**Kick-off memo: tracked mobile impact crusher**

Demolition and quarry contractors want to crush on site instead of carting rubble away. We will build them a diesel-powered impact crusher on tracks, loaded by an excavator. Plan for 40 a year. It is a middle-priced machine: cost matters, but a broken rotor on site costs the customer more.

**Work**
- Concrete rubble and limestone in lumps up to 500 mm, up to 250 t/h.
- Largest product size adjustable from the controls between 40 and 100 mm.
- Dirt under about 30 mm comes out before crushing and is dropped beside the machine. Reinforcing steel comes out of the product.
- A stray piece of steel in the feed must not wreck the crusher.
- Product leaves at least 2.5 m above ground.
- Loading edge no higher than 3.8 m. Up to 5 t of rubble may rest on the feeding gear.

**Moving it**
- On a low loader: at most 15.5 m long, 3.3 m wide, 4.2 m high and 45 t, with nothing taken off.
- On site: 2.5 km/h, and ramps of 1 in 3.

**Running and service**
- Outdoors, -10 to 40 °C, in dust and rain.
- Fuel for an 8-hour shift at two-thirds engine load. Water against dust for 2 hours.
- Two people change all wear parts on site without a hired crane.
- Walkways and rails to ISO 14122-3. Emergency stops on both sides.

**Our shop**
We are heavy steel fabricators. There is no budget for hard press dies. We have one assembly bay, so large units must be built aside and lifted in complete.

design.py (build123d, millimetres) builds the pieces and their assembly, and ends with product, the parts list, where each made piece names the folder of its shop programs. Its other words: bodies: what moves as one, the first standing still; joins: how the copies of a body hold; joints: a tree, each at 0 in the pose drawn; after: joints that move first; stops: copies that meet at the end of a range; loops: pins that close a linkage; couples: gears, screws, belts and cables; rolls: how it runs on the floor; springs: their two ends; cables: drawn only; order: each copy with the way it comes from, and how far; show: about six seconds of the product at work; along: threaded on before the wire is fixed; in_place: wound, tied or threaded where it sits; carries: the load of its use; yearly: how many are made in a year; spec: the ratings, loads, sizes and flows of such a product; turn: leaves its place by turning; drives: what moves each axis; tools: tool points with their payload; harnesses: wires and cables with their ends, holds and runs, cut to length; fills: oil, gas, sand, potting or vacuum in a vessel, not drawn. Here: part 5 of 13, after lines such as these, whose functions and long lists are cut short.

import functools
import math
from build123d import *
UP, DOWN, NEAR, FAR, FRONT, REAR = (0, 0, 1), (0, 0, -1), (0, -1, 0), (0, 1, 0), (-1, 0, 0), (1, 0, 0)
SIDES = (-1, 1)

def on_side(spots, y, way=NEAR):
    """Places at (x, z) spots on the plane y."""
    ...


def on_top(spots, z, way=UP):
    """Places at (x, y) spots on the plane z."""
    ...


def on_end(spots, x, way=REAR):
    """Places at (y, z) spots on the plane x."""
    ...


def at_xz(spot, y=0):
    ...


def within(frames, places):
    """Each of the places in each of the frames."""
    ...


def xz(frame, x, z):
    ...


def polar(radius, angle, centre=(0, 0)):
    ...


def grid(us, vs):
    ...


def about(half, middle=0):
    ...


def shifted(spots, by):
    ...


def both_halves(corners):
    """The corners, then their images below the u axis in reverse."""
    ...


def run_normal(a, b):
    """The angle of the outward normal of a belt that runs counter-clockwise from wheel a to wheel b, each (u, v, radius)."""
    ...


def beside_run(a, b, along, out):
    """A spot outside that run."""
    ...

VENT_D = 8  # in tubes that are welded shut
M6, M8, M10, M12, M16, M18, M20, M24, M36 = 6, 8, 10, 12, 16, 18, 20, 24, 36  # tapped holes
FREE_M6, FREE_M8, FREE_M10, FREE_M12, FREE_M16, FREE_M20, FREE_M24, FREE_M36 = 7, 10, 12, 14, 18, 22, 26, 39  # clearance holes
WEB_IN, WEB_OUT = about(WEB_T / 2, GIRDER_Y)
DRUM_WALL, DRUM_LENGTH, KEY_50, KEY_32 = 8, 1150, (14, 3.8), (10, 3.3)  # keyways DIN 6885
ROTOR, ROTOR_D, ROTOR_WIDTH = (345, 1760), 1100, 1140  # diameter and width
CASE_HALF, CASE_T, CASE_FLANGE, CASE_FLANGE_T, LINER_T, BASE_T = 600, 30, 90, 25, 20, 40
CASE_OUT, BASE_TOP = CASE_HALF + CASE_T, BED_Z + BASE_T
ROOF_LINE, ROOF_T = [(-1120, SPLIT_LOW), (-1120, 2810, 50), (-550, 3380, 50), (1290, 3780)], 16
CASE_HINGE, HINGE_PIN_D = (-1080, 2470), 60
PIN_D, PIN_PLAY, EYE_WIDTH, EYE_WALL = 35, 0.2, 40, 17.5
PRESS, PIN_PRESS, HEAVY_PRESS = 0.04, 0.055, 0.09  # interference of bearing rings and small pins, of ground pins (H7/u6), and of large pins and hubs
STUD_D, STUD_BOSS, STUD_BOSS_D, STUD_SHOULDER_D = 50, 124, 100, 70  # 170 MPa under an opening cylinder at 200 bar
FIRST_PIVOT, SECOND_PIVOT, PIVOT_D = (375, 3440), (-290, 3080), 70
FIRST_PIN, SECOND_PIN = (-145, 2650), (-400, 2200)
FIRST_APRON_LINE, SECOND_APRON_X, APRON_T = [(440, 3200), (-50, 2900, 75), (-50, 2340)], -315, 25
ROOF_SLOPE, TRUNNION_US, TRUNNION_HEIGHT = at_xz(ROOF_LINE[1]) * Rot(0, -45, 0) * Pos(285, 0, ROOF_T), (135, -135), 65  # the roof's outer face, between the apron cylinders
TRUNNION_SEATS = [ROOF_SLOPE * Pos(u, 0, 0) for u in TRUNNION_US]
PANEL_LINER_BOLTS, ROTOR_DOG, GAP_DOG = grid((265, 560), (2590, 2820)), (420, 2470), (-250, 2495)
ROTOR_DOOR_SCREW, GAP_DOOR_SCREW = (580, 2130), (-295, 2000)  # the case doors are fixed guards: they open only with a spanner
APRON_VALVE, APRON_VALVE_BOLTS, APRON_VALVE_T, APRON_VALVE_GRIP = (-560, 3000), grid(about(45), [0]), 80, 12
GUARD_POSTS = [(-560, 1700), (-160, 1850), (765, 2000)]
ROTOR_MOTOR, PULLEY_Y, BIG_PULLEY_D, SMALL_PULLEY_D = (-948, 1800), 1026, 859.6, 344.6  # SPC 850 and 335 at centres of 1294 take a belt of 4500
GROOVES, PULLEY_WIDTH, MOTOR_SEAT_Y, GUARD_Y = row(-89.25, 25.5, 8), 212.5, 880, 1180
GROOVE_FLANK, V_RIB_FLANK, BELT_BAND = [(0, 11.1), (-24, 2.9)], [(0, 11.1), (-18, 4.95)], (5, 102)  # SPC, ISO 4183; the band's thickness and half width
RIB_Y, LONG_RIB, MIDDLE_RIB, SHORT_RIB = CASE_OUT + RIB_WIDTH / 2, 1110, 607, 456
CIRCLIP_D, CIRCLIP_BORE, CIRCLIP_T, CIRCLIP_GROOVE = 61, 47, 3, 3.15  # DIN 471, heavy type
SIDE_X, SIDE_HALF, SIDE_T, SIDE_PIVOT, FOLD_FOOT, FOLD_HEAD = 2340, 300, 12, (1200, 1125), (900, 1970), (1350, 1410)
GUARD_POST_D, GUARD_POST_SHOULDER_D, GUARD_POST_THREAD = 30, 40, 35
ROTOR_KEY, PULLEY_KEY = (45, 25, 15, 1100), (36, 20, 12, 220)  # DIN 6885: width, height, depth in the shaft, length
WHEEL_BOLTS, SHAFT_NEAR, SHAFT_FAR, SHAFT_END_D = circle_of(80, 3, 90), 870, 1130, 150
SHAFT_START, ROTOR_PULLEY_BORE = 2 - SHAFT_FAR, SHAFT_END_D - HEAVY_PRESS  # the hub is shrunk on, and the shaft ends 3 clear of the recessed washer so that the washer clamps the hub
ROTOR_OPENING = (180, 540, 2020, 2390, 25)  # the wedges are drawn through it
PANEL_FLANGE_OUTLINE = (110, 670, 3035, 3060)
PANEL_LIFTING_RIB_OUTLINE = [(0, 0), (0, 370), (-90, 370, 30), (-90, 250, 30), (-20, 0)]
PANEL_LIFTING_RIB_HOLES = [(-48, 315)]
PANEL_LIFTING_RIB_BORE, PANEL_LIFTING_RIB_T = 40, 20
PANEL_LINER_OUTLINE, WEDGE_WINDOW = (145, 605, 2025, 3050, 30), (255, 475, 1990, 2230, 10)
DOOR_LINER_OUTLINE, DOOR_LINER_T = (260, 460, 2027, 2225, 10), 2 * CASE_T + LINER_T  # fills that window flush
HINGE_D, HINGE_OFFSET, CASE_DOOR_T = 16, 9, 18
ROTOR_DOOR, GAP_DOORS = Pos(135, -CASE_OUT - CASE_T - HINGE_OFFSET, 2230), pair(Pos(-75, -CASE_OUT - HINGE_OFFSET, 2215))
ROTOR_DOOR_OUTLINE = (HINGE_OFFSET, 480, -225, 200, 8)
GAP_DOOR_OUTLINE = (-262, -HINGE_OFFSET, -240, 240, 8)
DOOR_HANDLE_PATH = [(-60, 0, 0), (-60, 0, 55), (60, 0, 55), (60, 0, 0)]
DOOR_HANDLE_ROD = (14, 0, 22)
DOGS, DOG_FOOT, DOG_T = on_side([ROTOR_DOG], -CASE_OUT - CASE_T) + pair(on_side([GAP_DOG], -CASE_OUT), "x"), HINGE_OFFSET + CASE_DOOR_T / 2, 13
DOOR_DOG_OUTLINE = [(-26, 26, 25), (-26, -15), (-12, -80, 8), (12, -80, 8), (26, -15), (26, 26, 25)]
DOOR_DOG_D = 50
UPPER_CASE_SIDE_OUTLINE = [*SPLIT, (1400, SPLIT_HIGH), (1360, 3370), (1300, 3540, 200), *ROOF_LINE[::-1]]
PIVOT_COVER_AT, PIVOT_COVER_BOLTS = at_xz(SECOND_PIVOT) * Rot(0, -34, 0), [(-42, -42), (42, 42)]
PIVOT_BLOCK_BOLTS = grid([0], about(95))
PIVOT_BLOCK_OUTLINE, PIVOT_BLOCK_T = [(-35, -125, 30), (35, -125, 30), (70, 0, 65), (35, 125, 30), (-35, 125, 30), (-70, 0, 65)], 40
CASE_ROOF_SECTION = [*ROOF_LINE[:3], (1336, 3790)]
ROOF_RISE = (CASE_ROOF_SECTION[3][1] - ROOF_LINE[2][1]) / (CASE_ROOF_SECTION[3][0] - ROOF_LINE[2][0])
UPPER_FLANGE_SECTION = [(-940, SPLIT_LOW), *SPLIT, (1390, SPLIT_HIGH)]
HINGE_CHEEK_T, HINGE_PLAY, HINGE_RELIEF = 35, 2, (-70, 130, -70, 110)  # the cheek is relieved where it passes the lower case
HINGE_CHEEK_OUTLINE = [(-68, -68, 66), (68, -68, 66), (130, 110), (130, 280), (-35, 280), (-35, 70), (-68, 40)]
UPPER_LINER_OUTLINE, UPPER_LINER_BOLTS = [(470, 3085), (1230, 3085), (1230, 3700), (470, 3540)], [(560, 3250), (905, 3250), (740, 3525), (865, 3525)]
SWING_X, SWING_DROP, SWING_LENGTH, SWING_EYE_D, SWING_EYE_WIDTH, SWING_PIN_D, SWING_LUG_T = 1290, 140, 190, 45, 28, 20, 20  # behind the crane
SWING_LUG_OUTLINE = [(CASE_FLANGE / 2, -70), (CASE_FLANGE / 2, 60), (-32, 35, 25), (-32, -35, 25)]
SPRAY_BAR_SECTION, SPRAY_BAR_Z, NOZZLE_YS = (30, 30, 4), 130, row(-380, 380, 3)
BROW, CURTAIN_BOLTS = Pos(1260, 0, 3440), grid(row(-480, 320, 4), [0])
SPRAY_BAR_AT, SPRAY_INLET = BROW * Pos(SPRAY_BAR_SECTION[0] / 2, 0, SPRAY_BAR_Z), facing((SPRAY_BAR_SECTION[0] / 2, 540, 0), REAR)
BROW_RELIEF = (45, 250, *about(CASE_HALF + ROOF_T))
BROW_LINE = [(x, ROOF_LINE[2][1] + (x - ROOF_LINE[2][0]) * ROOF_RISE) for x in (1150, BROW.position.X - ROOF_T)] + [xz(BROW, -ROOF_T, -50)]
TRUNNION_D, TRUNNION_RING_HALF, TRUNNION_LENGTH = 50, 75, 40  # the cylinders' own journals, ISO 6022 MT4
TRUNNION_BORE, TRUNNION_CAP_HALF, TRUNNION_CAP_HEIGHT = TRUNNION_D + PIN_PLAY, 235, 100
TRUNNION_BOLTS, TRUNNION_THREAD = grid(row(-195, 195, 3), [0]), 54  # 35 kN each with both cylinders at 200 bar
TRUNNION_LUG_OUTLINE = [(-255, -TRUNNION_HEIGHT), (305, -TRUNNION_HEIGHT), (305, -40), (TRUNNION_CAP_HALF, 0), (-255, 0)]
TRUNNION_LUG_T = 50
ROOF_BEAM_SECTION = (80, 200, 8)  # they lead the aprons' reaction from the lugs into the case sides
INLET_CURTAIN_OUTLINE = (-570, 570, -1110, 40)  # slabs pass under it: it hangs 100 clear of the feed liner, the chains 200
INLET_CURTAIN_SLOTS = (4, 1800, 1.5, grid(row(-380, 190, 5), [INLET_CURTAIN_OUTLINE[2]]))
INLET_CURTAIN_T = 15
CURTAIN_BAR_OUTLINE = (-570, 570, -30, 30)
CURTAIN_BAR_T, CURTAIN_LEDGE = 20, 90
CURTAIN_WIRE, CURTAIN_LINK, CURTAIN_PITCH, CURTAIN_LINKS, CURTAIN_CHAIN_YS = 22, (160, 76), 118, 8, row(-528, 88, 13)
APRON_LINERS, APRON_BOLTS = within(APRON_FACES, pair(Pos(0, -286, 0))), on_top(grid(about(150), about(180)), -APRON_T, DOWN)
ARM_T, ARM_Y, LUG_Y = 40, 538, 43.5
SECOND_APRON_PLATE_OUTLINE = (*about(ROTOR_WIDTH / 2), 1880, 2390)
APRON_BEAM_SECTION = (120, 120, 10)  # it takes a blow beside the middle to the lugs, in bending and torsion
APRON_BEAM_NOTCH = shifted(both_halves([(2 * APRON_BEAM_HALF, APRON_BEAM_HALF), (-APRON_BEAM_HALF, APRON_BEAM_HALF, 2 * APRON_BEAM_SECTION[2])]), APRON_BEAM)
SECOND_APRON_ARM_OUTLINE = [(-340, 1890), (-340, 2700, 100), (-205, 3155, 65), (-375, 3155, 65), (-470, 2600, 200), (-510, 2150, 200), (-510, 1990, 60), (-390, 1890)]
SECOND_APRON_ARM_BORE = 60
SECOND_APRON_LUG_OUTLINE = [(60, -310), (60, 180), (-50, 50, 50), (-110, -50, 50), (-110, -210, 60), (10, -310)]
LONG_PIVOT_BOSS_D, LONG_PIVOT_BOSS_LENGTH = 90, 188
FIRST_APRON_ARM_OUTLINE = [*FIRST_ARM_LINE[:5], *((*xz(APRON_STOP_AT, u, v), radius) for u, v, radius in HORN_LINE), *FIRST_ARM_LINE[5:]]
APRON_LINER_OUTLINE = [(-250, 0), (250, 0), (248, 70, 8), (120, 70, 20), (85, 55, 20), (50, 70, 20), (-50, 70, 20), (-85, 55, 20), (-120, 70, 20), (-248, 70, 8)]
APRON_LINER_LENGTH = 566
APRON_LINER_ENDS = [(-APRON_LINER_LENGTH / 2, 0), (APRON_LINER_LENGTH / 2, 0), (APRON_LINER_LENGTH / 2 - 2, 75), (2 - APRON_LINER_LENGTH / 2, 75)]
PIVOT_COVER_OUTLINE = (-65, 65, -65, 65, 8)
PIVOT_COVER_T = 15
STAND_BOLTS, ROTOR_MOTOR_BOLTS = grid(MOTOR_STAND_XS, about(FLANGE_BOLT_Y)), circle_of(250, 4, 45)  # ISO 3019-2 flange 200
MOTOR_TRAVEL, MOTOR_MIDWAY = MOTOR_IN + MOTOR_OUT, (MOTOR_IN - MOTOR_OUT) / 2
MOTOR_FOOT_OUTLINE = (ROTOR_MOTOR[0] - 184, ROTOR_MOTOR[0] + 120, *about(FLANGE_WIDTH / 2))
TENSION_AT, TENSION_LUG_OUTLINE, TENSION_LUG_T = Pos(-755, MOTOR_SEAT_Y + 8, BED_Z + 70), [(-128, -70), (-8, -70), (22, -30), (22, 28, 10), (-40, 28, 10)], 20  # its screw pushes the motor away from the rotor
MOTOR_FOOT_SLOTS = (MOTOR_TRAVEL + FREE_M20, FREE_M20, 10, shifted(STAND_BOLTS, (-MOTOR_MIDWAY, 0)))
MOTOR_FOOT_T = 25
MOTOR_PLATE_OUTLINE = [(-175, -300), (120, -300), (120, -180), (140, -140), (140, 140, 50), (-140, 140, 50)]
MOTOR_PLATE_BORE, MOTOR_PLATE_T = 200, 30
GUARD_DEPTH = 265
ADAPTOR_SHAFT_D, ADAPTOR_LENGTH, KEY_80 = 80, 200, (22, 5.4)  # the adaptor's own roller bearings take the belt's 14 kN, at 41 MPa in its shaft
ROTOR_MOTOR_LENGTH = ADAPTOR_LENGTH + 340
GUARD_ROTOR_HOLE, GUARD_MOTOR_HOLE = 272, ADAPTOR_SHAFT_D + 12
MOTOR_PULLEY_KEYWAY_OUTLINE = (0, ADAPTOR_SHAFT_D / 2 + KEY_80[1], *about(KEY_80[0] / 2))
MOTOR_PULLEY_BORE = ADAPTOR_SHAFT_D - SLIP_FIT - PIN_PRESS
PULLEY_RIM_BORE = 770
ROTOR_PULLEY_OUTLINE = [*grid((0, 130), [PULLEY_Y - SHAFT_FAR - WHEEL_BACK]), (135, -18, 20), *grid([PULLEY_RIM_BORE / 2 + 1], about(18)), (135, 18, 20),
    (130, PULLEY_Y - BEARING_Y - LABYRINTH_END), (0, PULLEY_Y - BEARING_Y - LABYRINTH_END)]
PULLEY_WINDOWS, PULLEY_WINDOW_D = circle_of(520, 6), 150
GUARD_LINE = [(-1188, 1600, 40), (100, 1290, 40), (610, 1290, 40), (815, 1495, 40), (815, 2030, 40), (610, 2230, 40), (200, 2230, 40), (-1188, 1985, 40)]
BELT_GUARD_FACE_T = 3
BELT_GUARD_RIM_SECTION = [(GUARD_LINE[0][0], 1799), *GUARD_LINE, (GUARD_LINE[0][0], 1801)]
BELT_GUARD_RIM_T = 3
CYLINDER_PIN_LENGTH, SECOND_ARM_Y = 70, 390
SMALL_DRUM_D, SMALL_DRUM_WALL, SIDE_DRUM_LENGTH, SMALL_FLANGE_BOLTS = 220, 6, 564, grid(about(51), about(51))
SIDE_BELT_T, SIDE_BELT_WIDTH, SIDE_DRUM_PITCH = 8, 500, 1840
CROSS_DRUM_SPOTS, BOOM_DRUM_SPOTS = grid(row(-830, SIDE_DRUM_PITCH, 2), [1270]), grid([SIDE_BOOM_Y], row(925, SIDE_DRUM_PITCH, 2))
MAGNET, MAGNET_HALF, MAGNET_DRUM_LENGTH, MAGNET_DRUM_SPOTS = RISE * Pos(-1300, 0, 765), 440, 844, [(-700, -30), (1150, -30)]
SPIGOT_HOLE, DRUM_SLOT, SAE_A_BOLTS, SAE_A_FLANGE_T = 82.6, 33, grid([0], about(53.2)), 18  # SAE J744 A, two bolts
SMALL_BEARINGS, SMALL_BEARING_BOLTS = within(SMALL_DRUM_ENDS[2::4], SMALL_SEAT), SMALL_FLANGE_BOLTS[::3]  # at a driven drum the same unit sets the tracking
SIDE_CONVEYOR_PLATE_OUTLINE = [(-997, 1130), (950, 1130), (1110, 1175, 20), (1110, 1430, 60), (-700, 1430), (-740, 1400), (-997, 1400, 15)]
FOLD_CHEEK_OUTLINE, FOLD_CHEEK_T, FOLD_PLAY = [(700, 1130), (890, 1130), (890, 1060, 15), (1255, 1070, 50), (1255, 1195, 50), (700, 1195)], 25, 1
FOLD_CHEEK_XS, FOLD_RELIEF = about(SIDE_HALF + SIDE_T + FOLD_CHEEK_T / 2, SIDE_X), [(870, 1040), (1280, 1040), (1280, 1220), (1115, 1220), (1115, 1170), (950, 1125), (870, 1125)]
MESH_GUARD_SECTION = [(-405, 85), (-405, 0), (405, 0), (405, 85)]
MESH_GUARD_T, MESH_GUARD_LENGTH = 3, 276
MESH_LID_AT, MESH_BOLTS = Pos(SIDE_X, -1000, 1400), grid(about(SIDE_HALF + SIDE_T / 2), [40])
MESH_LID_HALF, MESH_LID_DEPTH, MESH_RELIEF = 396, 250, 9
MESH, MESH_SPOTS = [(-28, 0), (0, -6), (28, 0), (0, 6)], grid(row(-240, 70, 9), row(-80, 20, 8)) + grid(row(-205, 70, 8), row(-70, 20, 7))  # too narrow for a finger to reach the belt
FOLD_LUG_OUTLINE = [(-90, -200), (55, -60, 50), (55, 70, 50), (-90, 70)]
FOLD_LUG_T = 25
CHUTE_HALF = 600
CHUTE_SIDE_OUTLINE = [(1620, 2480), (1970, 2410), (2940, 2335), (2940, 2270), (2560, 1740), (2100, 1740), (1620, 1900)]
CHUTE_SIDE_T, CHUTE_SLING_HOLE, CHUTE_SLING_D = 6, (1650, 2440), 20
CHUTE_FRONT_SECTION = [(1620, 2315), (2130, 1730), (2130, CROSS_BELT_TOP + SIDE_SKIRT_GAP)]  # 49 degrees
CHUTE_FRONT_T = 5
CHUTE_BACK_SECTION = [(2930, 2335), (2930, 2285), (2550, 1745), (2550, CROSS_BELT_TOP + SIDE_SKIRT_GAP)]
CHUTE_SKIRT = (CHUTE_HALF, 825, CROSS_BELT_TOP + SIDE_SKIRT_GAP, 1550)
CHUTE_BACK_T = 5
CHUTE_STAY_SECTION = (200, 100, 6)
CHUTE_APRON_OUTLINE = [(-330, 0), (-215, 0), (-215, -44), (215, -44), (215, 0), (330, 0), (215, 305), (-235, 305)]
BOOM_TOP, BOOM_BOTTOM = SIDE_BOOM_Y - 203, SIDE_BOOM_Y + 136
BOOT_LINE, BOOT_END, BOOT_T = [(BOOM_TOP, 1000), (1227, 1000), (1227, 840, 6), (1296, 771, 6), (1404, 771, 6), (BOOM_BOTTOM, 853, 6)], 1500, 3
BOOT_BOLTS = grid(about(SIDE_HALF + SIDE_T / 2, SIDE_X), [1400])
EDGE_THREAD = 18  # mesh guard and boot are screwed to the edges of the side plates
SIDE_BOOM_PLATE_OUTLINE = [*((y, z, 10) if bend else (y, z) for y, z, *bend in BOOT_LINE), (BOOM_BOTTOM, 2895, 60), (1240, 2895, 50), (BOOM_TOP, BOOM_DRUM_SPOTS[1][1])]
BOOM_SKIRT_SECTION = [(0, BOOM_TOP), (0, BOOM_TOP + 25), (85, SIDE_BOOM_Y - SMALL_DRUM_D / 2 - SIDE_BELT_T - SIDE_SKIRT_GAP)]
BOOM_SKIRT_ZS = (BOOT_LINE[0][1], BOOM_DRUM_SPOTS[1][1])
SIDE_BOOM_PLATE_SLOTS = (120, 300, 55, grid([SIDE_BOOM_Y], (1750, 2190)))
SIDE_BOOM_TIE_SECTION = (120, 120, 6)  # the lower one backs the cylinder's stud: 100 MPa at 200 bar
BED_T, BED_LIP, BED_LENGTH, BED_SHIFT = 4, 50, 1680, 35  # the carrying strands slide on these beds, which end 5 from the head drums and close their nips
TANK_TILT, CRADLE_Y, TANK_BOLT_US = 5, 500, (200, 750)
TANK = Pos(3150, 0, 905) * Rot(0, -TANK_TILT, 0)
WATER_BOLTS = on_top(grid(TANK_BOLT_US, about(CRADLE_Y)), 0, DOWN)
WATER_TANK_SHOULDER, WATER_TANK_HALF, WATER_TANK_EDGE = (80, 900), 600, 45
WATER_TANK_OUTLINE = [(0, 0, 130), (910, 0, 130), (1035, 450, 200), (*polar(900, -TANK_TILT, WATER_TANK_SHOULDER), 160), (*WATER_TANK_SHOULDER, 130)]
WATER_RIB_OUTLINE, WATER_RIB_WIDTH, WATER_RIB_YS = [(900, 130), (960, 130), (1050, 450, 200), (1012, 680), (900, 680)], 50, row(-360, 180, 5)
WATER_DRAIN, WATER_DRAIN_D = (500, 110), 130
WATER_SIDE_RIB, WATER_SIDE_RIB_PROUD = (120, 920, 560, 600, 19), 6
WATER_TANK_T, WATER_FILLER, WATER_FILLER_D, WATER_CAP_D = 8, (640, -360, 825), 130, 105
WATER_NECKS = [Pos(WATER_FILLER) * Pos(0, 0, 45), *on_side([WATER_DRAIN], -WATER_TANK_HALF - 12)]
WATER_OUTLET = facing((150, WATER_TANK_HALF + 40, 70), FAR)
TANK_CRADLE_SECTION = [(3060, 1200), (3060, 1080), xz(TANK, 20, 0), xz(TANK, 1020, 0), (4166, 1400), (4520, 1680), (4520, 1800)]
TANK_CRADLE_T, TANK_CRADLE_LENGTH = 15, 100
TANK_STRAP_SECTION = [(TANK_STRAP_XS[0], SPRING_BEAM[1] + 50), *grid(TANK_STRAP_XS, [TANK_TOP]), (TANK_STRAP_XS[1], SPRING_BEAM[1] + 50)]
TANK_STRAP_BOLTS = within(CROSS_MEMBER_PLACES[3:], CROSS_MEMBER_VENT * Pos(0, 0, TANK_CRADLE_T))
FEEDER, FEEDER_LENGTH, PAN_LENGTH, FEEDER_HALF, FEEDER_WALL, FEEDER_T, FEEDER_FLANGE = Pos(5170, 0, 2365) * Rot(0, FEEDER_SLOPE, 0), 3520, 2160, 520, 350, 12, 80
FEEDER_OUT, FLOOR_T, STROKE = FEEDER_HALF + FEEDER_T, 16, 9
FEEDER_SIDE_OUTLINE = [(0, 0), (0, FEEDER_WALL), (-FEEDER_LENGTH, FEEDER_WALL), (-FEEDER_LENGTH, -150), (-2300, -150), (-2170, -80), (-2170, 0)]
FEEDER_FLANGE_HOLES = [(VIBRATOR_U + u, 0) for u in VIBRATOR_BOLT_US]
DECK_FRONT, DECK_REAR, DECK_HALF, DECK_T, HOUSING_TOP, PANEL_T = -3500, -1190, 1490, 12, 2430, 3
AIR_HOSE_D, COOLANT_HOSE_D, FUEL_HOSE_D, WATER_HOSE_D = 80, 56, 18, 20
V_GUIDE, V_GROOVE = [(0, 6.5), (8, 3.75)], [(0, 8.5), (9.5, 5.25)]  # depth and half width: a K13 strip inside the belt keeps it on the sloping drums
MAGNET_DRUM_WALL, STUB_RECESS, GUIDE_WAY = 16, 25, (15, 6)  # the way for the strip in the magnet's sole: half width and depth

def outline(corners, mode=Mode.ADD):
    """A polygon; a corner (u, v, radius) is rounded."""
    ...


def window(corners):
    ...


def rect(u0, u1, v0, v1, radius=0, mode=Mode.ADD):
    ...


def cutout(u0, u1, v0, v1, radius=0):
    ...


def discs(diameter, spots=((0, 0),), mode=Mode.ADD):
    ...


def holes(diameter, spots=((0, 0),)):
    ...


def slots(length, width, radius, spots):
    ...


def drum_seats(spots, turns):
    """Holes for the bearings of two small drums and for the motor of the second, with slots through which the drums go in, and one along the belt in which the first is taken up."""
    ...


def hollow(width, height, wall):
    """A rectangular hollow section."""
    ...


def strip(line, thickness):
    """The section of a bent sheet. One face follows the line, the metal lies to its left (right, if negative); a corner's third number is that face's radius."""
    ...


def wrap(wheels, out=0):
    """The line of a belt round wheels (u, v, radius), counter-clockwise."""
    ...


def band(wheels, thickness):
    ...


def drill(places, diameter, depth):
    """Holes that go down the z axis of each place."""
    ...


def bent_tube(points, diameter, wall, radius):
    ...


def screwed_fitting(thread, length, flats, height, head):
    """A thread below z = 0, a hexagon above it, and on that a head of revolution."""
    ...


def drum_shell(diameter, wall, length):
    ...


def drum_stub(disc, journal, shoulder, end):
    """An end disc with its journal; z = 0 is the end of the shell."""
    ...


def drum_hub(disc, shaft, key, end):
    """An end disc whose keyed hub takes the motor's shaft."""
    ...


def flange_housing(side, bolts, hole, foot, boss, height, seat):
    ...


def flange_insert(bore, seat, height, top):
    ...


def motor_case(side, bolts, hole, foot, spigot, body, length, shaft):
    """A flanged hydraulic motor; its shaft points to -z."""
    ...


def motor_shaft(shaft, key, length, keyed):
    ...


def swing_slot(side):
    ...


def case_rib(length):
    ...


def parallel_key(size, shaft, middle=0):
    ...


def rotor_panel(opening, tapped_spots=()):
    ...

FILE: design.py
def make_rotor_panel():
    return rotor_panel(ROTOR_OPENING, [(M20, ROTOR_DOG), (M16, ROTOR_DOOR_SCREW)])


def make_panel_flange():
    with BuildPart() as part:
        with BuildSketch(Plane.XZ):
            rect(*PANEL_FLANGE_OUTLINE)
        extrude(amount=(CASE_FLANGE - CASE_T) / 2, both=True)
    return part.part


def make_panel_lifting_rib():
    with BuildPart() as part:
        with BuildSketch(Plane.YZ):
            outline(PANEL_LIFTING_RIB_OUTLINE)
            holes(PANEL_LIFTING_RIB_BORE, PANEL_LIFTING_RIB_HOLES)
        extrude(amount=PANEL_LIFTING_RIB_T / 2, both=True)
    return part.part


def make_panel_liner():
    # flush with the side liners
    with BuildPart() as part:
        with BuildSketch(Plane.XZ):
            rect(*PANEL_LINER_OUTLINE)
            cutout(*WEDGE_WINDOW)
            holes(M20, PANEL_LINER_BOLTS)
        extrude(amount=(CASE_T + LINER_T) / 2, both=True)
    return part.part


def make_door_liner():
    with BuildPart() as part:
        with BuildSketch(Plane.XZ):
            rect(*DOOR_LINER_OUTLINE)
        extrude(amount=DOOR_LINER_T / 2, both=True)
    return part.part


def make_door_hinge_pin():
    with BuildPart() as part:
        with BuildSketch(Plane.XZ):
            outline([(0, -70), (HINGE_D / 2, -70, 5), (HINGE_D / 2, 0), (4.5, 0), (4.5, 36), (6, 36), (6, 40), (0, 40)])
        revolve(axis=Axis.Z)
        with BuildSketch(Plane.XY.offset(-63)):  # welding lug
            rect(5, HINGE_OFFSET, -3.5, 3.5)
        extrude(amount=60)
    return part.part


def make_door_hinge_socket():
    with BuildPart() as part:
        with BuildSketch(Plane.XZ):
            outline([(4.6, 0.1), (HINGE_D / 2, 0.1), (HINGE_D / 2, 70, 5), (0, 70), (0, 40.2), (6.1, 40.2), (6.1, 35.8), (4.6, 35.8)])
        revolve(axis=Axis.Z)
        with BuildSketch(Plane.XY.offset(3)):  # welding lug
            rect(6.5, HINGE_OFFSET, -3.5, 3.5)
        extrude(amount=60)
    return part.part


def make_rotor_door():
    with BuildPart() as part:
        with BuildSketch(Plane.XZ):
            rect(*ROTOR_DOOR_OUTLINE)
            holes(FREE_M16, [xz(ROTOR_DOOR.inverse(), *ROTOR_DOOR_SCREW)])
        extrude(amount=CASE_DOOR_T / 2, both=True)
    return part.part


def make_gap_door():
    with BuildPart() as part:
        with BuildSketch(Plane.XZ):
            rect(*GAP_DOOR_OUTLINE)
            holes(FREE_M16, [xz(GAP_DOORS[0].inverse(), *GAP_DOOR_SCREW)])
        extrude(amount=CASE_DOOR_T / 2, both=True)
    return part.part


def make_door_handle():
    return bent_tube(DOOR_HANDLE_PATH, *DOOR_HANDLE_ROD)


def make_door_dog():
    """Is turned over the door's edge, and clamped by its bolt."""
    with BuildPart() as part:
        with BuildSketch():
            discs(DOOR_DOG_D)
        extrude(amount=DOG_FOOT)
        with BuildSketch(Plane.XY.offset(DOG_FOOT)):
            outline(DOOR_DOG_OUTLINE)
        extrude(amount=DOG_T)
        drill([Pos(0, 0, DOG_FOOT + DOG_T)], M20 + 0.5, DOG_FOOT + DOG_T)
    return part.part


def make_upper_case_side():
    with BuildPart() as part:
        with BuildSketch(Plane.XZ):
            outline(UPPER_CASE_SIDE_OUTLINE)
            holes(PIVOT_D + PIN_PLAY, [SECOND_PIVOT])
            holes(M16, [xz(PIVOT_COVER_AT, *spot) for spot in PIVOT_COVER_BOLTS])
            holes(FREE_M24, shifted(PIVOT_BLOCK_BOLTS, FIRST_PIVOT))
            holes(M12, shifted(APRON_VALVE_BOLTS, APRON_VALVE))
            holes(FREE_M20, UPPER_LINER_BOLTS)
        extrude(amount=CASE_T / 2, both=True)
    return part.part


def make_case_roof():
    with BuildPart() as part:
        with BuildSketch(Plane.XZ):
            strip(CASE_ROOF_SECTION, ROOF_T)
        extrude(amount=CASE_OUT + CASE_FLANGE, both=True)
        with BuildSketch(*TRUNNION_SEATS):  # openings for the apron cylinders
            rect(-80, 80, -58, 58, 20)
        extrude(amount=-ROOF_T, mode=Mode.SUBTRACT)
        with BuildSketch(Plane(at_xz(BROW_LINE[0]) * Rot(0, -math.degrees(math.atan(ROOF_RISE)), 0))):  # between the sides its end is folded down as the inlet's brow
            rect(*BROW_RELIEF)
        extrude(amount=2 * ROOF_T, both=True, mode=Mode.SUBTRACT)
        with BuildSketch(Plane.XZ):
            strip(BROW_LINE, ROOF_T)
        extrude(amount=CASE_HALF, both=True)
        drill(within(BROW, on_end(CURTAIN_BOLTS, 0)), FREE_M16, ROOF_T)
    return part.part


def upper_flange(side):
    with BuildPart() as part:
        with BuildSketch(Plane.XZ):
            strip(UPPER_FLANGE_SECTION, CASE_FLANGE_T)
        extrude(amount=CASE_FLANGE / 2, both=True)
        add(swing_slot(side), mode=Mode.SUBTRACT)
    return part.part


def make_near_upper_flange():
    return upper_flange(-1)


def make_far_upper_flange():
    return upper_flange(1)


def make_hinge_cheek():
    with BuildPart() as part:
        with BuildSketch(Plane.XZ):
            outline(HINGE_CHEEK_OUTLINE)
            holes(HINGE_PIN_D)
        extrude(amount=HINGE_CHEEK_T / 2, both=True)
        for side in SIDES:
            with BuildSketch(Plane.XZ.offset(side * HINGE_CHEEK_T / 2)):
                rect(*HINGE_RELIEF)
            extrude(amount=-side * HINGE_PLAY, mode=Mode.SUBTRACT)
    return part.part


def make_upper_liner():
    with BuildPart() as part:
        with BuildSketch(Plane.XZ):
            outline(UPPER_LINER_OUTLINE)
            holes(M20, UPPER_LINER_BOLTS)
        extrude(amount=LINER_T / 2, both=True)
    return part.part


def make_swing_lug():
    with BuildPart() as part:
        with BuildSketch(Plane.YZ):
            outline(SWING_LUG_OUTLINE)
            holes(SWING_PIN_D)
        extrude(amount=SWING_LUG_T / 2, both=True)
    return part.part


def make_swing_pin():
    return plain_pin(SWING_PIN_D + PRESS, SWING_EYE_WIDTH + 2 * SWING_LUG_T + 6)


def make_swing_bolt():
    with BuildPart() as part:
        with BuildSketch(Plane.YZ):
            discs(SWING_EYE_D)
            holes(SWING_PIN_D + PIN_PLAY)
        extrude(amount=SWING_EYE_WIDTH / 2, both=True)
        with BuildSketch(Plane.XY.offset(SWING_LENGTH)):
            discs(M24)
        extrude(amount=SWING_EYE_D / 3 - SWING_LENGTH)
    return part.part


def make_swing_nut():
    with BuildPart() as part:
        with BuildSketch():
            RegularPolygon(18, 6, major_radius=False)
            holes(M24)
        extrude(amount=36)
        with BuildSketch():
            discs(45)
            holes(M24)
        extrude(amount=6)
    return part.part


def make_spray_bar():
    # the sides of the case close its ends
    with BuildPart() as part:
        with BuildSketch(Plane.XZ):
            hollow(*SPRAY_BAR_SECTION)
        extrude(amount=CASE_HALF, both=True)
        drill([*on_end(grid(NOZZLE_YS, [0]), SPRAY_BAR_SECTION[0] / 2), SPRAY_INLET], M10, 2 * SPRAY_BAR_SECTION[2])
    return part.part


def make_spray_nozzle():
    return screwed_fitting(M10, 6, 13, 6, [(5, 15), (1, 15), (0, 12)])


def make_middle_case_rib():
    return case_rib(MIDDLE_RIB)


def make_short_case_rib():
    return case_rib(SHORT_RIB)


def make_trunnion_lug():
    """The saddle for one journal of each apron cylinder."""
    with BuildPart() as part:
        with BuildSketch(Plane.XZ):
            outline(TRUNNION_LUG_OUTLINE)
            holes(TRUNNION_BORE, grid(TRUNNION_US, [0]))
        extrude(amount=TRUNNION_LUG_T / 2, both=True)
        drill(on_top(TRUNNION_BOLTS, 0), M24, TRUNNION_THREAD)
    return part.part


def make_trunnion_cap():
    with BuildPart() as part:
        with BuildSketch(Plane.XZ):
            rect(*about(TRUNNION_CAP_HALF), 0, TRUNNION_CAP_HEIGHT)
            holes(TRUNNION_BORE, grid(TRUNNION_US, [0]))
        extrude(amount=TRUNNION_LUG_T / 2, both=True)
        drill(on_top(TRUNNION_BOLTS, TRUNNION_CAP_HEIGHT), FREE_M24, TRUNNION_CAP_HEIGHT)
    return part.part


def make_roof_beam():
    with BuildPart() as part:
        with BuildSketch(Plane.XZ):
            hollow(*ROOF_BEAM_SECTION)
        extrude(amount=CASE_HALF, both=True)
        drill(on_top([(0, 0)], -ROOF_BEAM_SECTION[1] / 2, DOWN), VENT_D, ROOF_BEAM_SECTION[2])
    return part.part


def make_inlet_curtain():
    with BuildPart() as part:
        with BuildSketch(Plane.YZ):
            rect(*INLET_CURTAIN_OUTLINE)
            slots(*INLET_CURTAIN_SLOTS)
            holes(FREE_M16, CURTAIN_BOLTS)
        extrude(amount=-INLET_CURTAIN_T)
    return part.part


def make_chain_curtain():
    """Chains on an angle bar, which clamps the rubber curtain behind them."""
    x = 1 - CURTAIN_LEDGE / 2
    with BuildPart(mode=Mode.PRIVATE) as chain:
        for k in range(CURTAIN_LINKS):
            with BuildSketch(Plane((x, 0, -102 - CURTAIN_PITCH * k), DOWN, FAR if k % 2 else REAR)):
                SlotOverall(*CURTAIN_LINK)
                SlotOverall(*(size - 2 * CURTAIN_WIRE for size in CURTAIN_LINK), mode=Mode.SUBTRACT)
            extrude(amount=CURTAIN_WIRE / 2, both=True)
    with BuildPart() as part:
        with BuildSketch(Plane.YZ):
            rect(*CURTAIN_BAR_OUTLINE)
            holes(M16, CURTAIN_BOLTS)
        extrude(amount=-CURTAIN_BAR_T)
        with BuildSketch(Plane.YZ):
            rect(*CURTAIN_BAR_OUTLINE[:3], -14)
        extrude(amount=-CURTAIN_LEDGE)
        add([Pos(0, y, 0) * chain.part for y in CURTAIN_CHAIN_YS])
    return part.part


def make_first_apron_plate():
    with BuildPart() as part:
        with BuildSketch(Plane.XZ):
            strip(FIRST_APRON_LINE, -APRON_T)
        extrude(amount=ROTOR_WIDTH / 2, both=True)
        drill(within(APRON_LINERS[:4], APRON_BOLTS), FREE_M24, APRON_T)
    return part.part


def make_first_apron_arm():
    """The inner pair takes the cylinder's pin; the horns of the outer pair keep the apron out of the rotor without the cylinder."""
    with BuildPart() as part:
        with BuildSketch(Plane.XZ):
            outline(FIRST_APRON_ARM_OUTLINE)
            holes(PIVOT_D + PIN_PLAY, [FIRST_PIVOT])
            holes(PIN_D, [FIRST_PIN])
        extrude(amount=ARM_T / 2, both=True)
    return part.part


def make_second_apron_plate():
    with BuildPart() as part:
        with BuildSketch(Plane.YZ.offset(SECOND_APRON_X)):
            rect(*SECOND_APRON_PLATE_OUTLINE)
        extrude(amount=-APRON_T)
        drill(within(APRON_LINERS[4:], APRON_BOLTS), FREE_M24, APRON_T)
    return part.part


def make_second_apron_arm():
    with BuildPart() as part:
        with BuildSketch(Plane.XZ):
            outline(SECOND_APRON_ARM_OUTLINE)
            window(APRON_BEAM_NOTCH)
            holes(PIVOT_D + PIN_PLAY, [SECOND_PIVOT])
            holes(SECOND_APRON_ARM_BORE, [SECOND_PIN])
        extrude(amount=ARM_T / 2, both=True)
    return part.part


def make_second_apron_lug():
    with BuildPart() as part:
        with BuildSketch(Plane.XZ):
            outline(SECOND_APRON_LUG_OUTLINE)
            window(shifted(APRON_BEAM_NOTCH, (-SECOND_PIN[0], -SECOND_PIN[1])))
            holes(PIN_D)
        extrude(amount=ARM_T / 2, both=True)
    return part.part


def make_second_apron_beam():
    with BuildPart() as part:
        with BuildSketch(Plane.XZ):
            hollow(*APRON_BEAM_SECTION)
        extrude(amount=ROTOR_WIDTH / 2, both=True)
    return part.part


def make_long_pivot_boss():
    with BuildPart() as part:
        with BuildSketch():
            discs(LONG_PIVOT_BOSS_D)
            holes(PIVOT_D + PIN_PLAY)
        extrude(amount=LONG_PIVOT_BOSS_LENGTH)
    return part.part


def make_pivot_block():
    with BuildPart() as part:
        with BuildSketch(Plane.XZ):
            outline(PIVOT_BLOCK_OUTLINE)
            holes(PIVOT_D + PIN_PLAY)
            holes(M24, PIVOT_BLOCK_BOLTS)
        extrude(amount=PIVOT_BLOCK_T / 2, both=True)
    return part.part


def make_apron_liner():
    # 13% manganese steel
    with BuildPart() as part:
        with BuildSketch(Plane.XZ):
            outline(APRON_LINER_OUTLINE)
        extrude(amount=APRON_LINER_LENGTH / 2, both=True)
        with BuildSketch(Plane.YZ):  # draft
            outline(APRON_LINER_ENDS)
        extrude(amount=APRON_LINER_LENGTH / 2, both=True, mode=Mode.INTERSECT)
        drill(APRON_BOLTS, M24, APRON_T + 55)
    return part.part


def cylinder_barrel(bore, rod, start, end, eye=0, pin=PIN_D):
    """Along z from its pin, which lies along y: in an eye of that width, or the two journals of a trunnion ring."""
    with BuildPart() as part:
        with BuildSketch(Plane.XY.offset(start)):
            discs(1.19 * bore)
        extrude(amount=end - start)
        if eye:
            with BuildSketch(Plane.XZ):
                discs(pin + 2 * EYE_WALL)
                rect(-25, 25, 0, start)
                holes(pin + PIN_PLAY)
            extrude(amount=eye / 2, both=True)
        else:
            with BuildSketch():
                rect(-55, 55, *about(TRUNNION_RING_HALF), 15)
            extrude(amount=30, both=True)
            with BuildSketch(Plane.XZ):
                discs(TRUNNION_D)
            extrude(amount=TRUNNION_RING_HALF + TRUNNION_LENGTH, both=True)
        with BuildSketch(Plane.XZ):
            outline([(0, start + 20), (bore / 2, start + 20), (bore / 2, end - 40), (rod / 2 + 0.1, end - 40), (rod / 2 + 0.1, end), (0, end)])
        revolve(axis=Axis.Z, mode=Mode.SUBTRACT)
    return part.part


def cylinder_rod(bore, rod, length, eye=EYE_WIDTH, pin=PIN_D):
    """Along z from its eye to the back of the piston."""
    neck = pin / 2 + EYE_WALL - 10
    with BuildPart() as part:
        with BuildSketch(Plane.XZ):
            outline([(0, neck), (min(rod, eye) / 2 - 3, neck), (rod / 2, neck + 25), (rod / 2, length - 50), (bore / 2 - 0.1, length - 50), (bore / 2 - 0.1, length), (0, length)])
        revolve(axis=Axis.Z)
        with BuildSketch(Plane.XZ):
            discs(pin + 2 * EYE_WALL)
            holes(pin + PIN_PLAY)
        extrude(amount=eye / 2, both=True)
    return part.part


def make_apron_cylinder_barrel():
    # its stroke ends with either apron 25 or more from the blow bars
    return cylinder_barrel(80, 45, -230, 140)


def make_apron_cylinder_rod():
    return cylinder_rod(80, 45, 986)


def plain_pin(diameter, length):
    with BuildPart() as part:
        with BuildSketch():
            discs(diameter)
        extrude(amount=length / 2, both=True)
        chamfer(part.edges().filter_by(GeomType.CIRCLE), 2)
    return part.part


def make_cylinder_pin():
    """In the eyes of the crane's reach cylinder and the side boom's hinge."""
    return plain_pin(PIN_D + PIN_PRESS, CYLINDER_PIN_LENGTH)


def make_first_pivot_shaft():
    return plain_pin(PIVOT_D, 2 * (CASE_HALF - PIN_PLAY))


def make_apron_pivot_shaft():
    return plain_pin(PIVOT_D, 2 * CASE_OUT)


def make_pivot_cover():
    with BuildPart() as part:
        with BuildSketch(Plane.XZ):
            rect(*PIVOT_COVER_OUTLINE)
            holes(FREE_M16, PIVOT_COVER_BOLTS)
        extrude(amount=PIVOT_COVER_T / 2, both=True)
    return part.part


def make_apron_relief_valve():
    with BuildPart() as part:
        with BuildSketch(Plane.XZ):
            rect(-75, 75, -75, 80, 6)
            holes(FREE_M12, APRON_VALVE_BOLTS)
        extrude(amount=APRON_VALVE_T)
        drill(on_side(APRON_VALVE_BOLTS, -APRON_VALVE_T), 30, APRON_VALVE_T - APRON_VALVE_GRIP)
        with BuildSketch(Plane.XY.offset(-75)):
            discs(62, grid(about(40), [-42]))
        extrude(amount=-180)
    return part.part


def make_case_pin():
    return plain_pin(HINGE_PIN_D + HEAVY_PRESS, 2 * CASE_T + 10)


def make_opening_cylinder_barrel():
    return cylinder_barrel(80, 45, 50, 670, EYE_WIDTH, STUD_D)


def make_opening_cylinder_rod():
    return cylinder_rod(80, 45, 670, pin=STUD_D)


def make_motor_foot():
    with BuildPart() as part:
        with BuildSketch():
            rect(*MOTOR_FOOT_OUTLINE)
            slots(*MOTOR_FOOT_SLOTS)
        extrude(amount=MOTOR_FOOT_T)
    return part.part


def make_motor_plate():
    with BuildPart() as part:
        with BuildSketch(Plane.XZ):
            outline(MOTOR_PLATE_OUTLINE)
            holes(MOTOR_PLATE_BORE)
            holes(M20, ROTOR_MOTOR_BOLTS)
        extrude(amount=-MOTOR_PLATE_T)
    return part.part


def make_tension_lug():
    with BuildPart() as part:
        with BuildSketch(Plane.YZ):
            outline(TENSION_LUG_OUTLINE)
            holes(M24)
        extrude(amount=-TENSION_LUG_T)
    return part.part


def make_rotor_motor():
    """The bearing housing of the adaptor, and the motor that is flanged to its back."""
    with BuildPart() as part:
        add(motor_case(236, ROTOR_MOTOR_BOLTS, FREE_M20, 25, MOTOR_PLATE_BORE, 205, ROTOR_MOTOR_LENGTH, ADAPTOR_SHAFT_D))
        with BuildSketch(Plane.XY.offset(ADAPTOR_LENGTH)):
            discs(212)
        extrude(amount=22, both=True)
    return part.part


def make_rotor_motor_shaft():
    return motor_shaft(ADAPTOR_SHAFT_D, KEY_80, 250, 200)


def make_belt_guard_back():
    with BuildPart() as part:
        with BuildSketch(Plane.XZ):
            outline(GUARD_LINE)
            holes(GUARD_POST_D + 0.5, GUARD_POSTS)
            holes(GUARD_ROTOR_HOLE, [ROTOR])
            slots(MOTOR_TRAVEL + GUARD_MOTOR_HOLE, GUARD_MOTOR_HOLE, 44, shifted([ROTOR_MOTOR], (MOTOR_MIDWAY, 0)))
        extrude(amount=PANEL_T)
    return part.part


def grooved_rim(diameter, inside):
    """Eight SPC grooves, ISO 4183."""
    with BuildPart() as part:
        with BuildSketch(Plane.XZ):
            rect(inside / 2, diameter / 2, *about(PULLEY_WIDTH / 2))
            for y in GROOVES:
                window(shifted(both_halves(GROOVE_FLANK), (diameter / 2, y)))
        revolve(axis=Axis.Z)
    return part.part


def make_motor_pulley():
    with BuildPart() as part:
        add(grooved_rim(SMALL_PULLEY_D, MOTOR_PULLEY_BORE))
        with BuildSketch():  # keyway
            rect(*MOTOR_PULLEY_KEYWAY_OUTLINE)
        extrude(amount=PULLEY_WIDTH / 2, both=True, mode=Mode.SUBTRACT)
    return part.part


def make_pulley_key():
    return parallel_key(PULLEY_KEY, SHAFT_END_D)


def make_rotor_pulley():
    with BuildPart() as part:
        add(grooved_rim(BIG_PULLEY_D, PULLEY_RIM_BORE))
        with BuildSketch(Plane.XZ):
            outline(ROTOR_PULLEY_OUTLINE)
        revolve(axis=Axis.Z)
        with BuildSketch():
            discs(ROTOR_PULLEY_BORE)
            rect(0, SHAFT_END_D / 2 + 8.4, *about(PULLEY_KEY[0] / 2))
            discs(PULLEY_WINDOW_D, PULLEY_WINDOWS)
        extrude(amount=PULLEY_WIDTH, both=True, mode=Mode.SUBTRACT)
    return part.part


def make_rotor_belt():
    """Eight wedge ribs under one band."""
    wheels, (thickness, half) = [(*ROTOR, BIG_PULLEY_D / 2), (*ROTOR_MOTOR, SMALL_PULLEY_D / 2)], BELT_BAND
    ribs = [corner for y in GROOVES[::-1] for corner in shifted(both_halves(V_RIB_FLANK), (0, y))]
    (x, z), (out_x, out_z) = beside_run(*wheels, 0, 0), polar(1, run_normal(*wheels))
    with BuildPart() as part:
        with BuildSketch(Plane((x, 0, z), x_dir=(out_x, 0, out_z), z_dir=(-out_z, 0, out_x))):
            outline([(thickness, -half), (thickness, half), (0, half), *ribs, (0, -half)])
        sweep(path=Plane.XZ * wrap(wheels))
    return part.part


def make_belt_guard_face():
    with BuildPart() as part:
        with BuildSketch(Plane.XZ):
            outline(GUARD_LINE)
            holes(FREE_M12, GUARD_POSTS)
        extrude(amount=-BELT_GUARD_FACE_T)
    return part.part


def make_belt_guard_rim():
    with BuildPart() as part:
        with BuildSketch(Plane.XZ):
            strip(BELT_GUARD_RIM_SECTION, BELT_GUARD_RIM_T)
        extrude(amount=GUARD_DEPTH)
    return part.part


# ---------------------------------------------------------------- Side conveyor and water tank


def make_side_conveyor_plate():
    with BuildPart() as part:
        with BuildSketch(Plane.YZ):
            outline(SIDE_CONVEYOR_PLATE_OUTLINE)
            drum_seats(CROSS_DRUM_SPOTS, (0, -90))
        extrude(amount=SIDE_T / 2, both=True)
        drill([MESH_LID_AT * Pos(-SIDE_X, MESH_BOLTS[0][1], 0)], M6, EDGE_THREAD)
    return part.part

def make_mesh_guard():
    top = MESH_GUARD_LENGTH / 2 + MESH_GUARD_T
    with BuildPart() as part:
        with BuildSketch(Plane.XY.offset(-MESH_GUARD_LENGTH / 2)):
            strip(MESH_GUARD_SECTION, MESH_GUARD_T)
        extrude(amount=MESH_GUARD_LENGTH - MESH_RELIEF)
        with BuildSketch(Plane.YZ):  # lid
            strip([(0, 0), (0, top), (MESH_LID_DEPTH, top)], -MESH_GUARD_T)
        extrude(amount=MESH_LID_HALF, both=True)
        drill(on_top(MESH_BOLTS, top), FREE_M6, MESH_GUARD_T)
        with BuildSketch(Plane.XZ):
            with Locations(*MESH_SPOTS):
                outline(MESH)
        extrude(amount=-MESH_GUARD_T, mode=Mode.SUBTRACT)
    return part.part


def make_fold_lug():
    with BuildPart() as part:
        with BuildSketch(Plane.YZ):
            outline(FOLD_LUG_OUTLINE)
        extrude(amount=-FOLD_LUG_T)
    return part.part


def make_fold_cheek():
    with BuildPart() as part:
        with BuildSketch(Plane.YZ):
            outline(FOLD_CHEEK_OUTLINE)
            holes(PIN_D, [SIDE_PIVOT])
        extrude(amount=FOLD_CHEEK_T / 2, both=True)
        with BuildSketch(*[Plane.YZ.offset(x) for x in about(FOLD_CHEEK_T / 2)]):  # play for the boom
            outline(FOLD_RELIEF)
        extrude(amount=FOLD_PLAY, both=True, mode=Mode.SUBTRACT)
    return part.part


def make_chute_side():
    with BuildPart() as part:
        with BuildSketch(Plane.XZ):
            outline(CHUTE_SIDE_OUTLINE)
            holes(CHUTE_SLING_D, [CHUTE_SLING_HOLE])
        extrude(amount=CHUTE_SIDE_T / 2, both=True)
    return part.part


def make_chute_front():
    with BuildPart() as part:
        with BuildSketch(Plane.XZ):
            strip(CHUTE_FRONT_SECTION, CHUTE_FRONT_T)
        extrude(amount=CHUTE_HALF, both=True)
        with BuildSketch(Plane.YZ.offset(CHUTE_FRONT_SECTION[-1][0])):
            rect(*CHUTE_SKIRT)
        extrude(amount=CHUTE_FRONT_T)
    return part.part


def make_chute_back():
    with BuildPart() as part:
        with BuildSketch(Plane.XZ):
            strip(CHUTE_BACK_SECTION, -CHUTE_BACK_T)
        extrude(amount=CHUTE_HALF, both=True)
        with BuildSketch(Plane.YZ.offset(CHUTE_BACK_SECTION[-1][0])):
            rect(*CHUTE_SKIRT)
        extrude(amount=-CHUTE_BACK_T)
    return part.part


def make_chute_stay():
    with BuildPart() as part:
        with BuildSketch(Plane.XZ):
            hollow(*CHUTE_STAY_SECTION)
        extrude(amount=(WEB_IN - CHUTE_HALF - CHUTE_SIDE_T) / 2, both=True)
    return part.part


def make_chute_apron():
    with BuildPart() as part:
        with BuildSketch(Plane.XZ):
            outline(CHUTE_APRON_OUTLINE)
        extrude(amount=CHUTE_SIDE_T)
    return part.part


def make_side_boom_plate():
    with BuildPart() as part:
        with BuildSketch(Plane.YZ):
            outline(SIDE_BOOM_PLATE_OUTLINE)
            drum_seats(BOOM_DRUM_SPOTS, (-90, -90))
            holes(PIN_D + PIN_PLAY, [SIDE_PIVOT])
            slots(*SIDE_BOOM_PLATE_SLOTS)
        extrude(amount=SIDE_T / 2, both=True)
        drill(on_side([(0, BOOT_BOLTS[0][1])], BOOM_BOTTOM, FAR), M6, EDGE_THREAD)
    return part.part


def make_side_boom_tie():
    with BuildPart() as part:
        with BuildSketch(Plane.YZ):
            hollow(*SIDE_BOOM_TIE_SECTION)
        extrude(amount=SIDE_HALF, both=True)
    return part.part


def make_boom_skirt():
    with BuildPart() as part:
        with BuildSketch():
            strip(BOOM_SKIRT_SECTION, -BED_T)
        extrude(amount=(BOOM_SKIRT_ZS[1] - BOOM_SKIRT_ZS[0]) / 2, both=True)
    return part.part


def make_boom_boot():
    """Shuts the skirts at the tail, and guards the tail drum and its nip."""
    with BuildPart() as part:
        with BuildSketch(Plane.YZ.offset(SIDE_X)):
            strip([*BOOT_LINE, (BOOM_BOTTOM, BOOT_END)], -BOOT_T)
        extrude(amount=SIDE_HALF + SIDE_T / 2, both=True)
        with BuildSketch(Plane.XZ.offset(-BOOM_BOTTOM)):  # ears
            discs(2 * SIDE_T, BOOT_BOLTS)
        extrude(amount=-BOOT_T)
        drill(on_side(BOOT_BOLTS, BOOM_BOTTOM), FREE_M6, BOOT_T)
    return part.part


def make_cross_slider_bed():
    """The boom takes the same bed."""
    with BuildPart() as part:
        with BuildSketch(Plane.XZ):
            strip([(-SIDE_HALF, -BED_LIP), (-SIDE_HALF, 0), (SIDE_HALF, 0), (SIDE_HALF, -BED_LIP)], -BED_T)
        extrude(amount=BED_LENGTH / 2, both=True)
    return part.part


def make_side_drum_shell():
    return drum_shell(SMALL_DRUM_D, SMALL_DRUM_WALL, SIDE_DRUM_LENGTH)


def make_magnet_drum_shell():
    radius, end = SMALL_DRUM_D / 2, MAGNET_DRUM_LENGTH / 2
    with BuildPart() as part:
        with BuildSketch(Plane.XZ):
            outline(both_halves([*((radius - depth, half) for depth, half in V_GROOVE[::-1]), (radius, end), *grid([radius - SMALL_DRUM_WALL], (end, end - STUB_RECESS)), (radius - MAGNET_DRUM_WALL, end - STUB_RECESS)]))
        revolve(axis=Axis.Z)
    return part.part


def make_small_drum_stub():
    return drum_stub(SMALL_DRUM_D - 2 * SMALL_DRUM_WALL, 40, 30, 85)


def make_small_drum_hub():
    return drum_hub(SMALL_DRUM_D - 2 * SMALL_DRUM_WALL, 32, KEY_32, 17)


def make_take_up_housing():
    with BuildPart() as part:
        add(flange_housing(130, SMALL_BEARING_BOLTS, FREE_M12, 15, 105, 36, 80))
        with BuildSketch():  # the frame's guides and bridge
            rect(55, 100, -34, 34, 5)
            cutout(55, 86, -22, 22)
        extrude(amount=36)
        with BuildSketch(Plane.YZ.offset(50)):  # tension screw
            discs(M12, [(0, 24)])
        extrude(amount=80)
        with BuildSketch(Plane.YZ.offset(100), Plane.YZ.offset(122)):
            with Locations((0, 24)):
                RegularPolygon(9, 6, major_radius=False)
        extrude(amount=8)
    return part.part


def make_take_up_insert():
    return flange_insert(40, 80, 36, 51)


def make_belt_motor():
    with BuildPart() as part:
        add(motor_case(130, SAE_A_BOLTS, 11.1, SAE_A_FLANGE_T, 82.55, 86, 150, 32))
        with BuildSketch():  # oval flange
            Rectangle(140, 140)
            window([(0, -70, 12), (62, 0, 46), (0, 70, 12), (-62, 0, 46)])
        extrude(amount=SAE_A_FLANGE_T, mode=Mode.SUBTRACT)
    return part.part


def make_belt_motor_shaft():
    return motor_shaft(32, KEY_32, 55, 42)


def make_side_belt():
    """Cross conveyor and boom take the same belt."""
    with BuildPart() as part:
        with BuildSketch(Plane.YZ):
            band([(y, -SMALL_DRUM_D / 2, SMALL_DRUM_D / 2) for y in about(SIDE_DRUM_PITCH / 2)], SIDE_BELT_T)
        extrude(amount=SIDE_BELT_WIDTH / 2, both=True)
    return part.part


def make_fold_cylinder_barrel():
    return cylinder_barrel(63, 35, 45, 550, EYE_WIDTH, STUD_D)


def make_fold_cylinder_rod():
    return cylinder_rod(63, 35, 650, pin=STUD_D)


def make_stud_circlip():
    with BuildPart() as part:
        with BuildSketch():
            discs(CIRCLIP_D)
            holes(CIRCLIP_BORE)
            cutout(0, CIRCLIP_D, *about(2))
        extrude(amount=CIRCLIP_T)
    return part.part


def make_tank_cradle():
    with BuildPart() as part:
        with BuildSketch(Plane.XZ):
            strip(TANK_CRADLE_SECTION, -TANK_CRADLE_T)
        extrude(amount=TANK_CRADLE_LENGTH / 2, both=True)
        drill(within(TANK, on_top(grid(TANK_BOLT_US, [0]), 0)), FREE_M12, TANK_CRADLE_T)
    return part.part


def make_tank_strap():
    """Holds the water tank down in its cradles."""
    with BuildPart() as part:
        with BuildSketch(Plane.XZ):
            strip(TANK_STRAP_SECTION, TANK_CRADLE_T)
        extrude(amount=TANK_CRADLE_LENGTH / 2, both=True)
        drill(TANK_STRAP_BOLTS, FREE_M10, TANK_CRADLE_T)
    return part.part


def water_tank_body(inset):
    with BuildPart() as part:
        with BuildSketch(Plane.XZ):
            outline(WATER_TANK_OUTLINE)
            if inset:
                offset(amount=-inset)
        extrude(amount=WATER_TANK_HALF - inset, both=True)
        fillet(part.faces().filter_by(Axis.Y).edges(), WATER_TANK_EDGE - inset)
    return part.part


def make_water_tank():
    with BuildPart() as part:
        add(water_tank_body(0))
        for neck, diameter in zip([*WATER_NECKS, WATER_OUTLET], (WATER_FILLER_D, WATER_DRAIN_D, WATER_HOSE_D)):
            with BuildSketch(Plane(neck)):
                discs(diameter)
            extrude(amount=-50)
        with BuildSketch(*[Plane.XZ.offset(y) for y in WATER_RIB_YS]):  # ribs on the rear wall
            outline(WATER_RIB_OUTLINE)
        extrude(amount=WATER_RIB_WIDTH / 2, both=True)
        with BuildSketch(Plane.XZ):  # a rib along each side
            rect(*WATER_SIDE_RIB)
        extrude(amount=WATER_TANK_HALF + WATER_SIDE_RIB_PROUD, both=True)
        add(water_tank_body(WATER_TANK_T), mode=Mode.SUBTRACT)
        for neck in WATER_NECKS:  # its screw caps
            with BuildSketch(Plane(neck)):
                discs(WATER_CAP_D)
            extrude(amount=5)
            with BuildSketch(Plane(neck)):
                RegularPolygon(30, 6, major_radius=False)
            extrude(amount=20)
        drill([WATER_OUTLET], 13, 60)
        drill([WATER_NECKS[0] * Pos(100, 0, 0)], 3, 60)  # vent
        with BuildSketch():  # bosses round the inserts
            discs(40, grid(TANK_BOLT_US, about(CRADLE_Y)))
        extrude(amount=30)
        drill(WATER_BOLTS, M12, 20)
    return part.part


# ---------------------------------------------------------------- Feeder


def make_feeder_side():
    with BuildPart() as part:
        with BuildSketch(Plane.XZ):
            outline(FEEDER_SIDE_OUTLINE)
        extrude(amount=FEEDER_T / 2, both=True)
    return part.part


def make_feeder_floor():
    with BuildPart() as part:
        with BuildSketch():
            rect(-PAN_LENGTH, FEEDER_T + FEEDER_FLANGE, -FEEDER_HALF, FEEDER_HALF)
        extrude(amount=FLOOR_T)
    return part.part


def make_feeder_back():
    """It stands on the floor, which runs on as its lower flange."""
    with BuildPart() as part:
        with BuildSketch(Plane.XZ):
            strip([(FEEDER_T, FLOOR_T), *grid((FEEDER_T, FEEDER_T + FEEDER_FLANGE), [FEEDER_WALL - FLOOR_T])], FEEDER_T)
        extrude(amount=FEEDER_OUT + FEEDER_FLANGE, both=True)
    return part.part


def make_feeder_flange():
    """One bar for the top and the bottom of each side; the vibrator hangs from the lower ones."""
    with BuildPart() as part:
        with BuildSketch():
            rect(-FEEDER_LENGTH, 0, *about(FEEDER_FLANGE / 2))
            holes(FREE_M20, FEEDER_FLANGE_HOLES)
        extrude(amount=FLOOR_T)
    return part.part
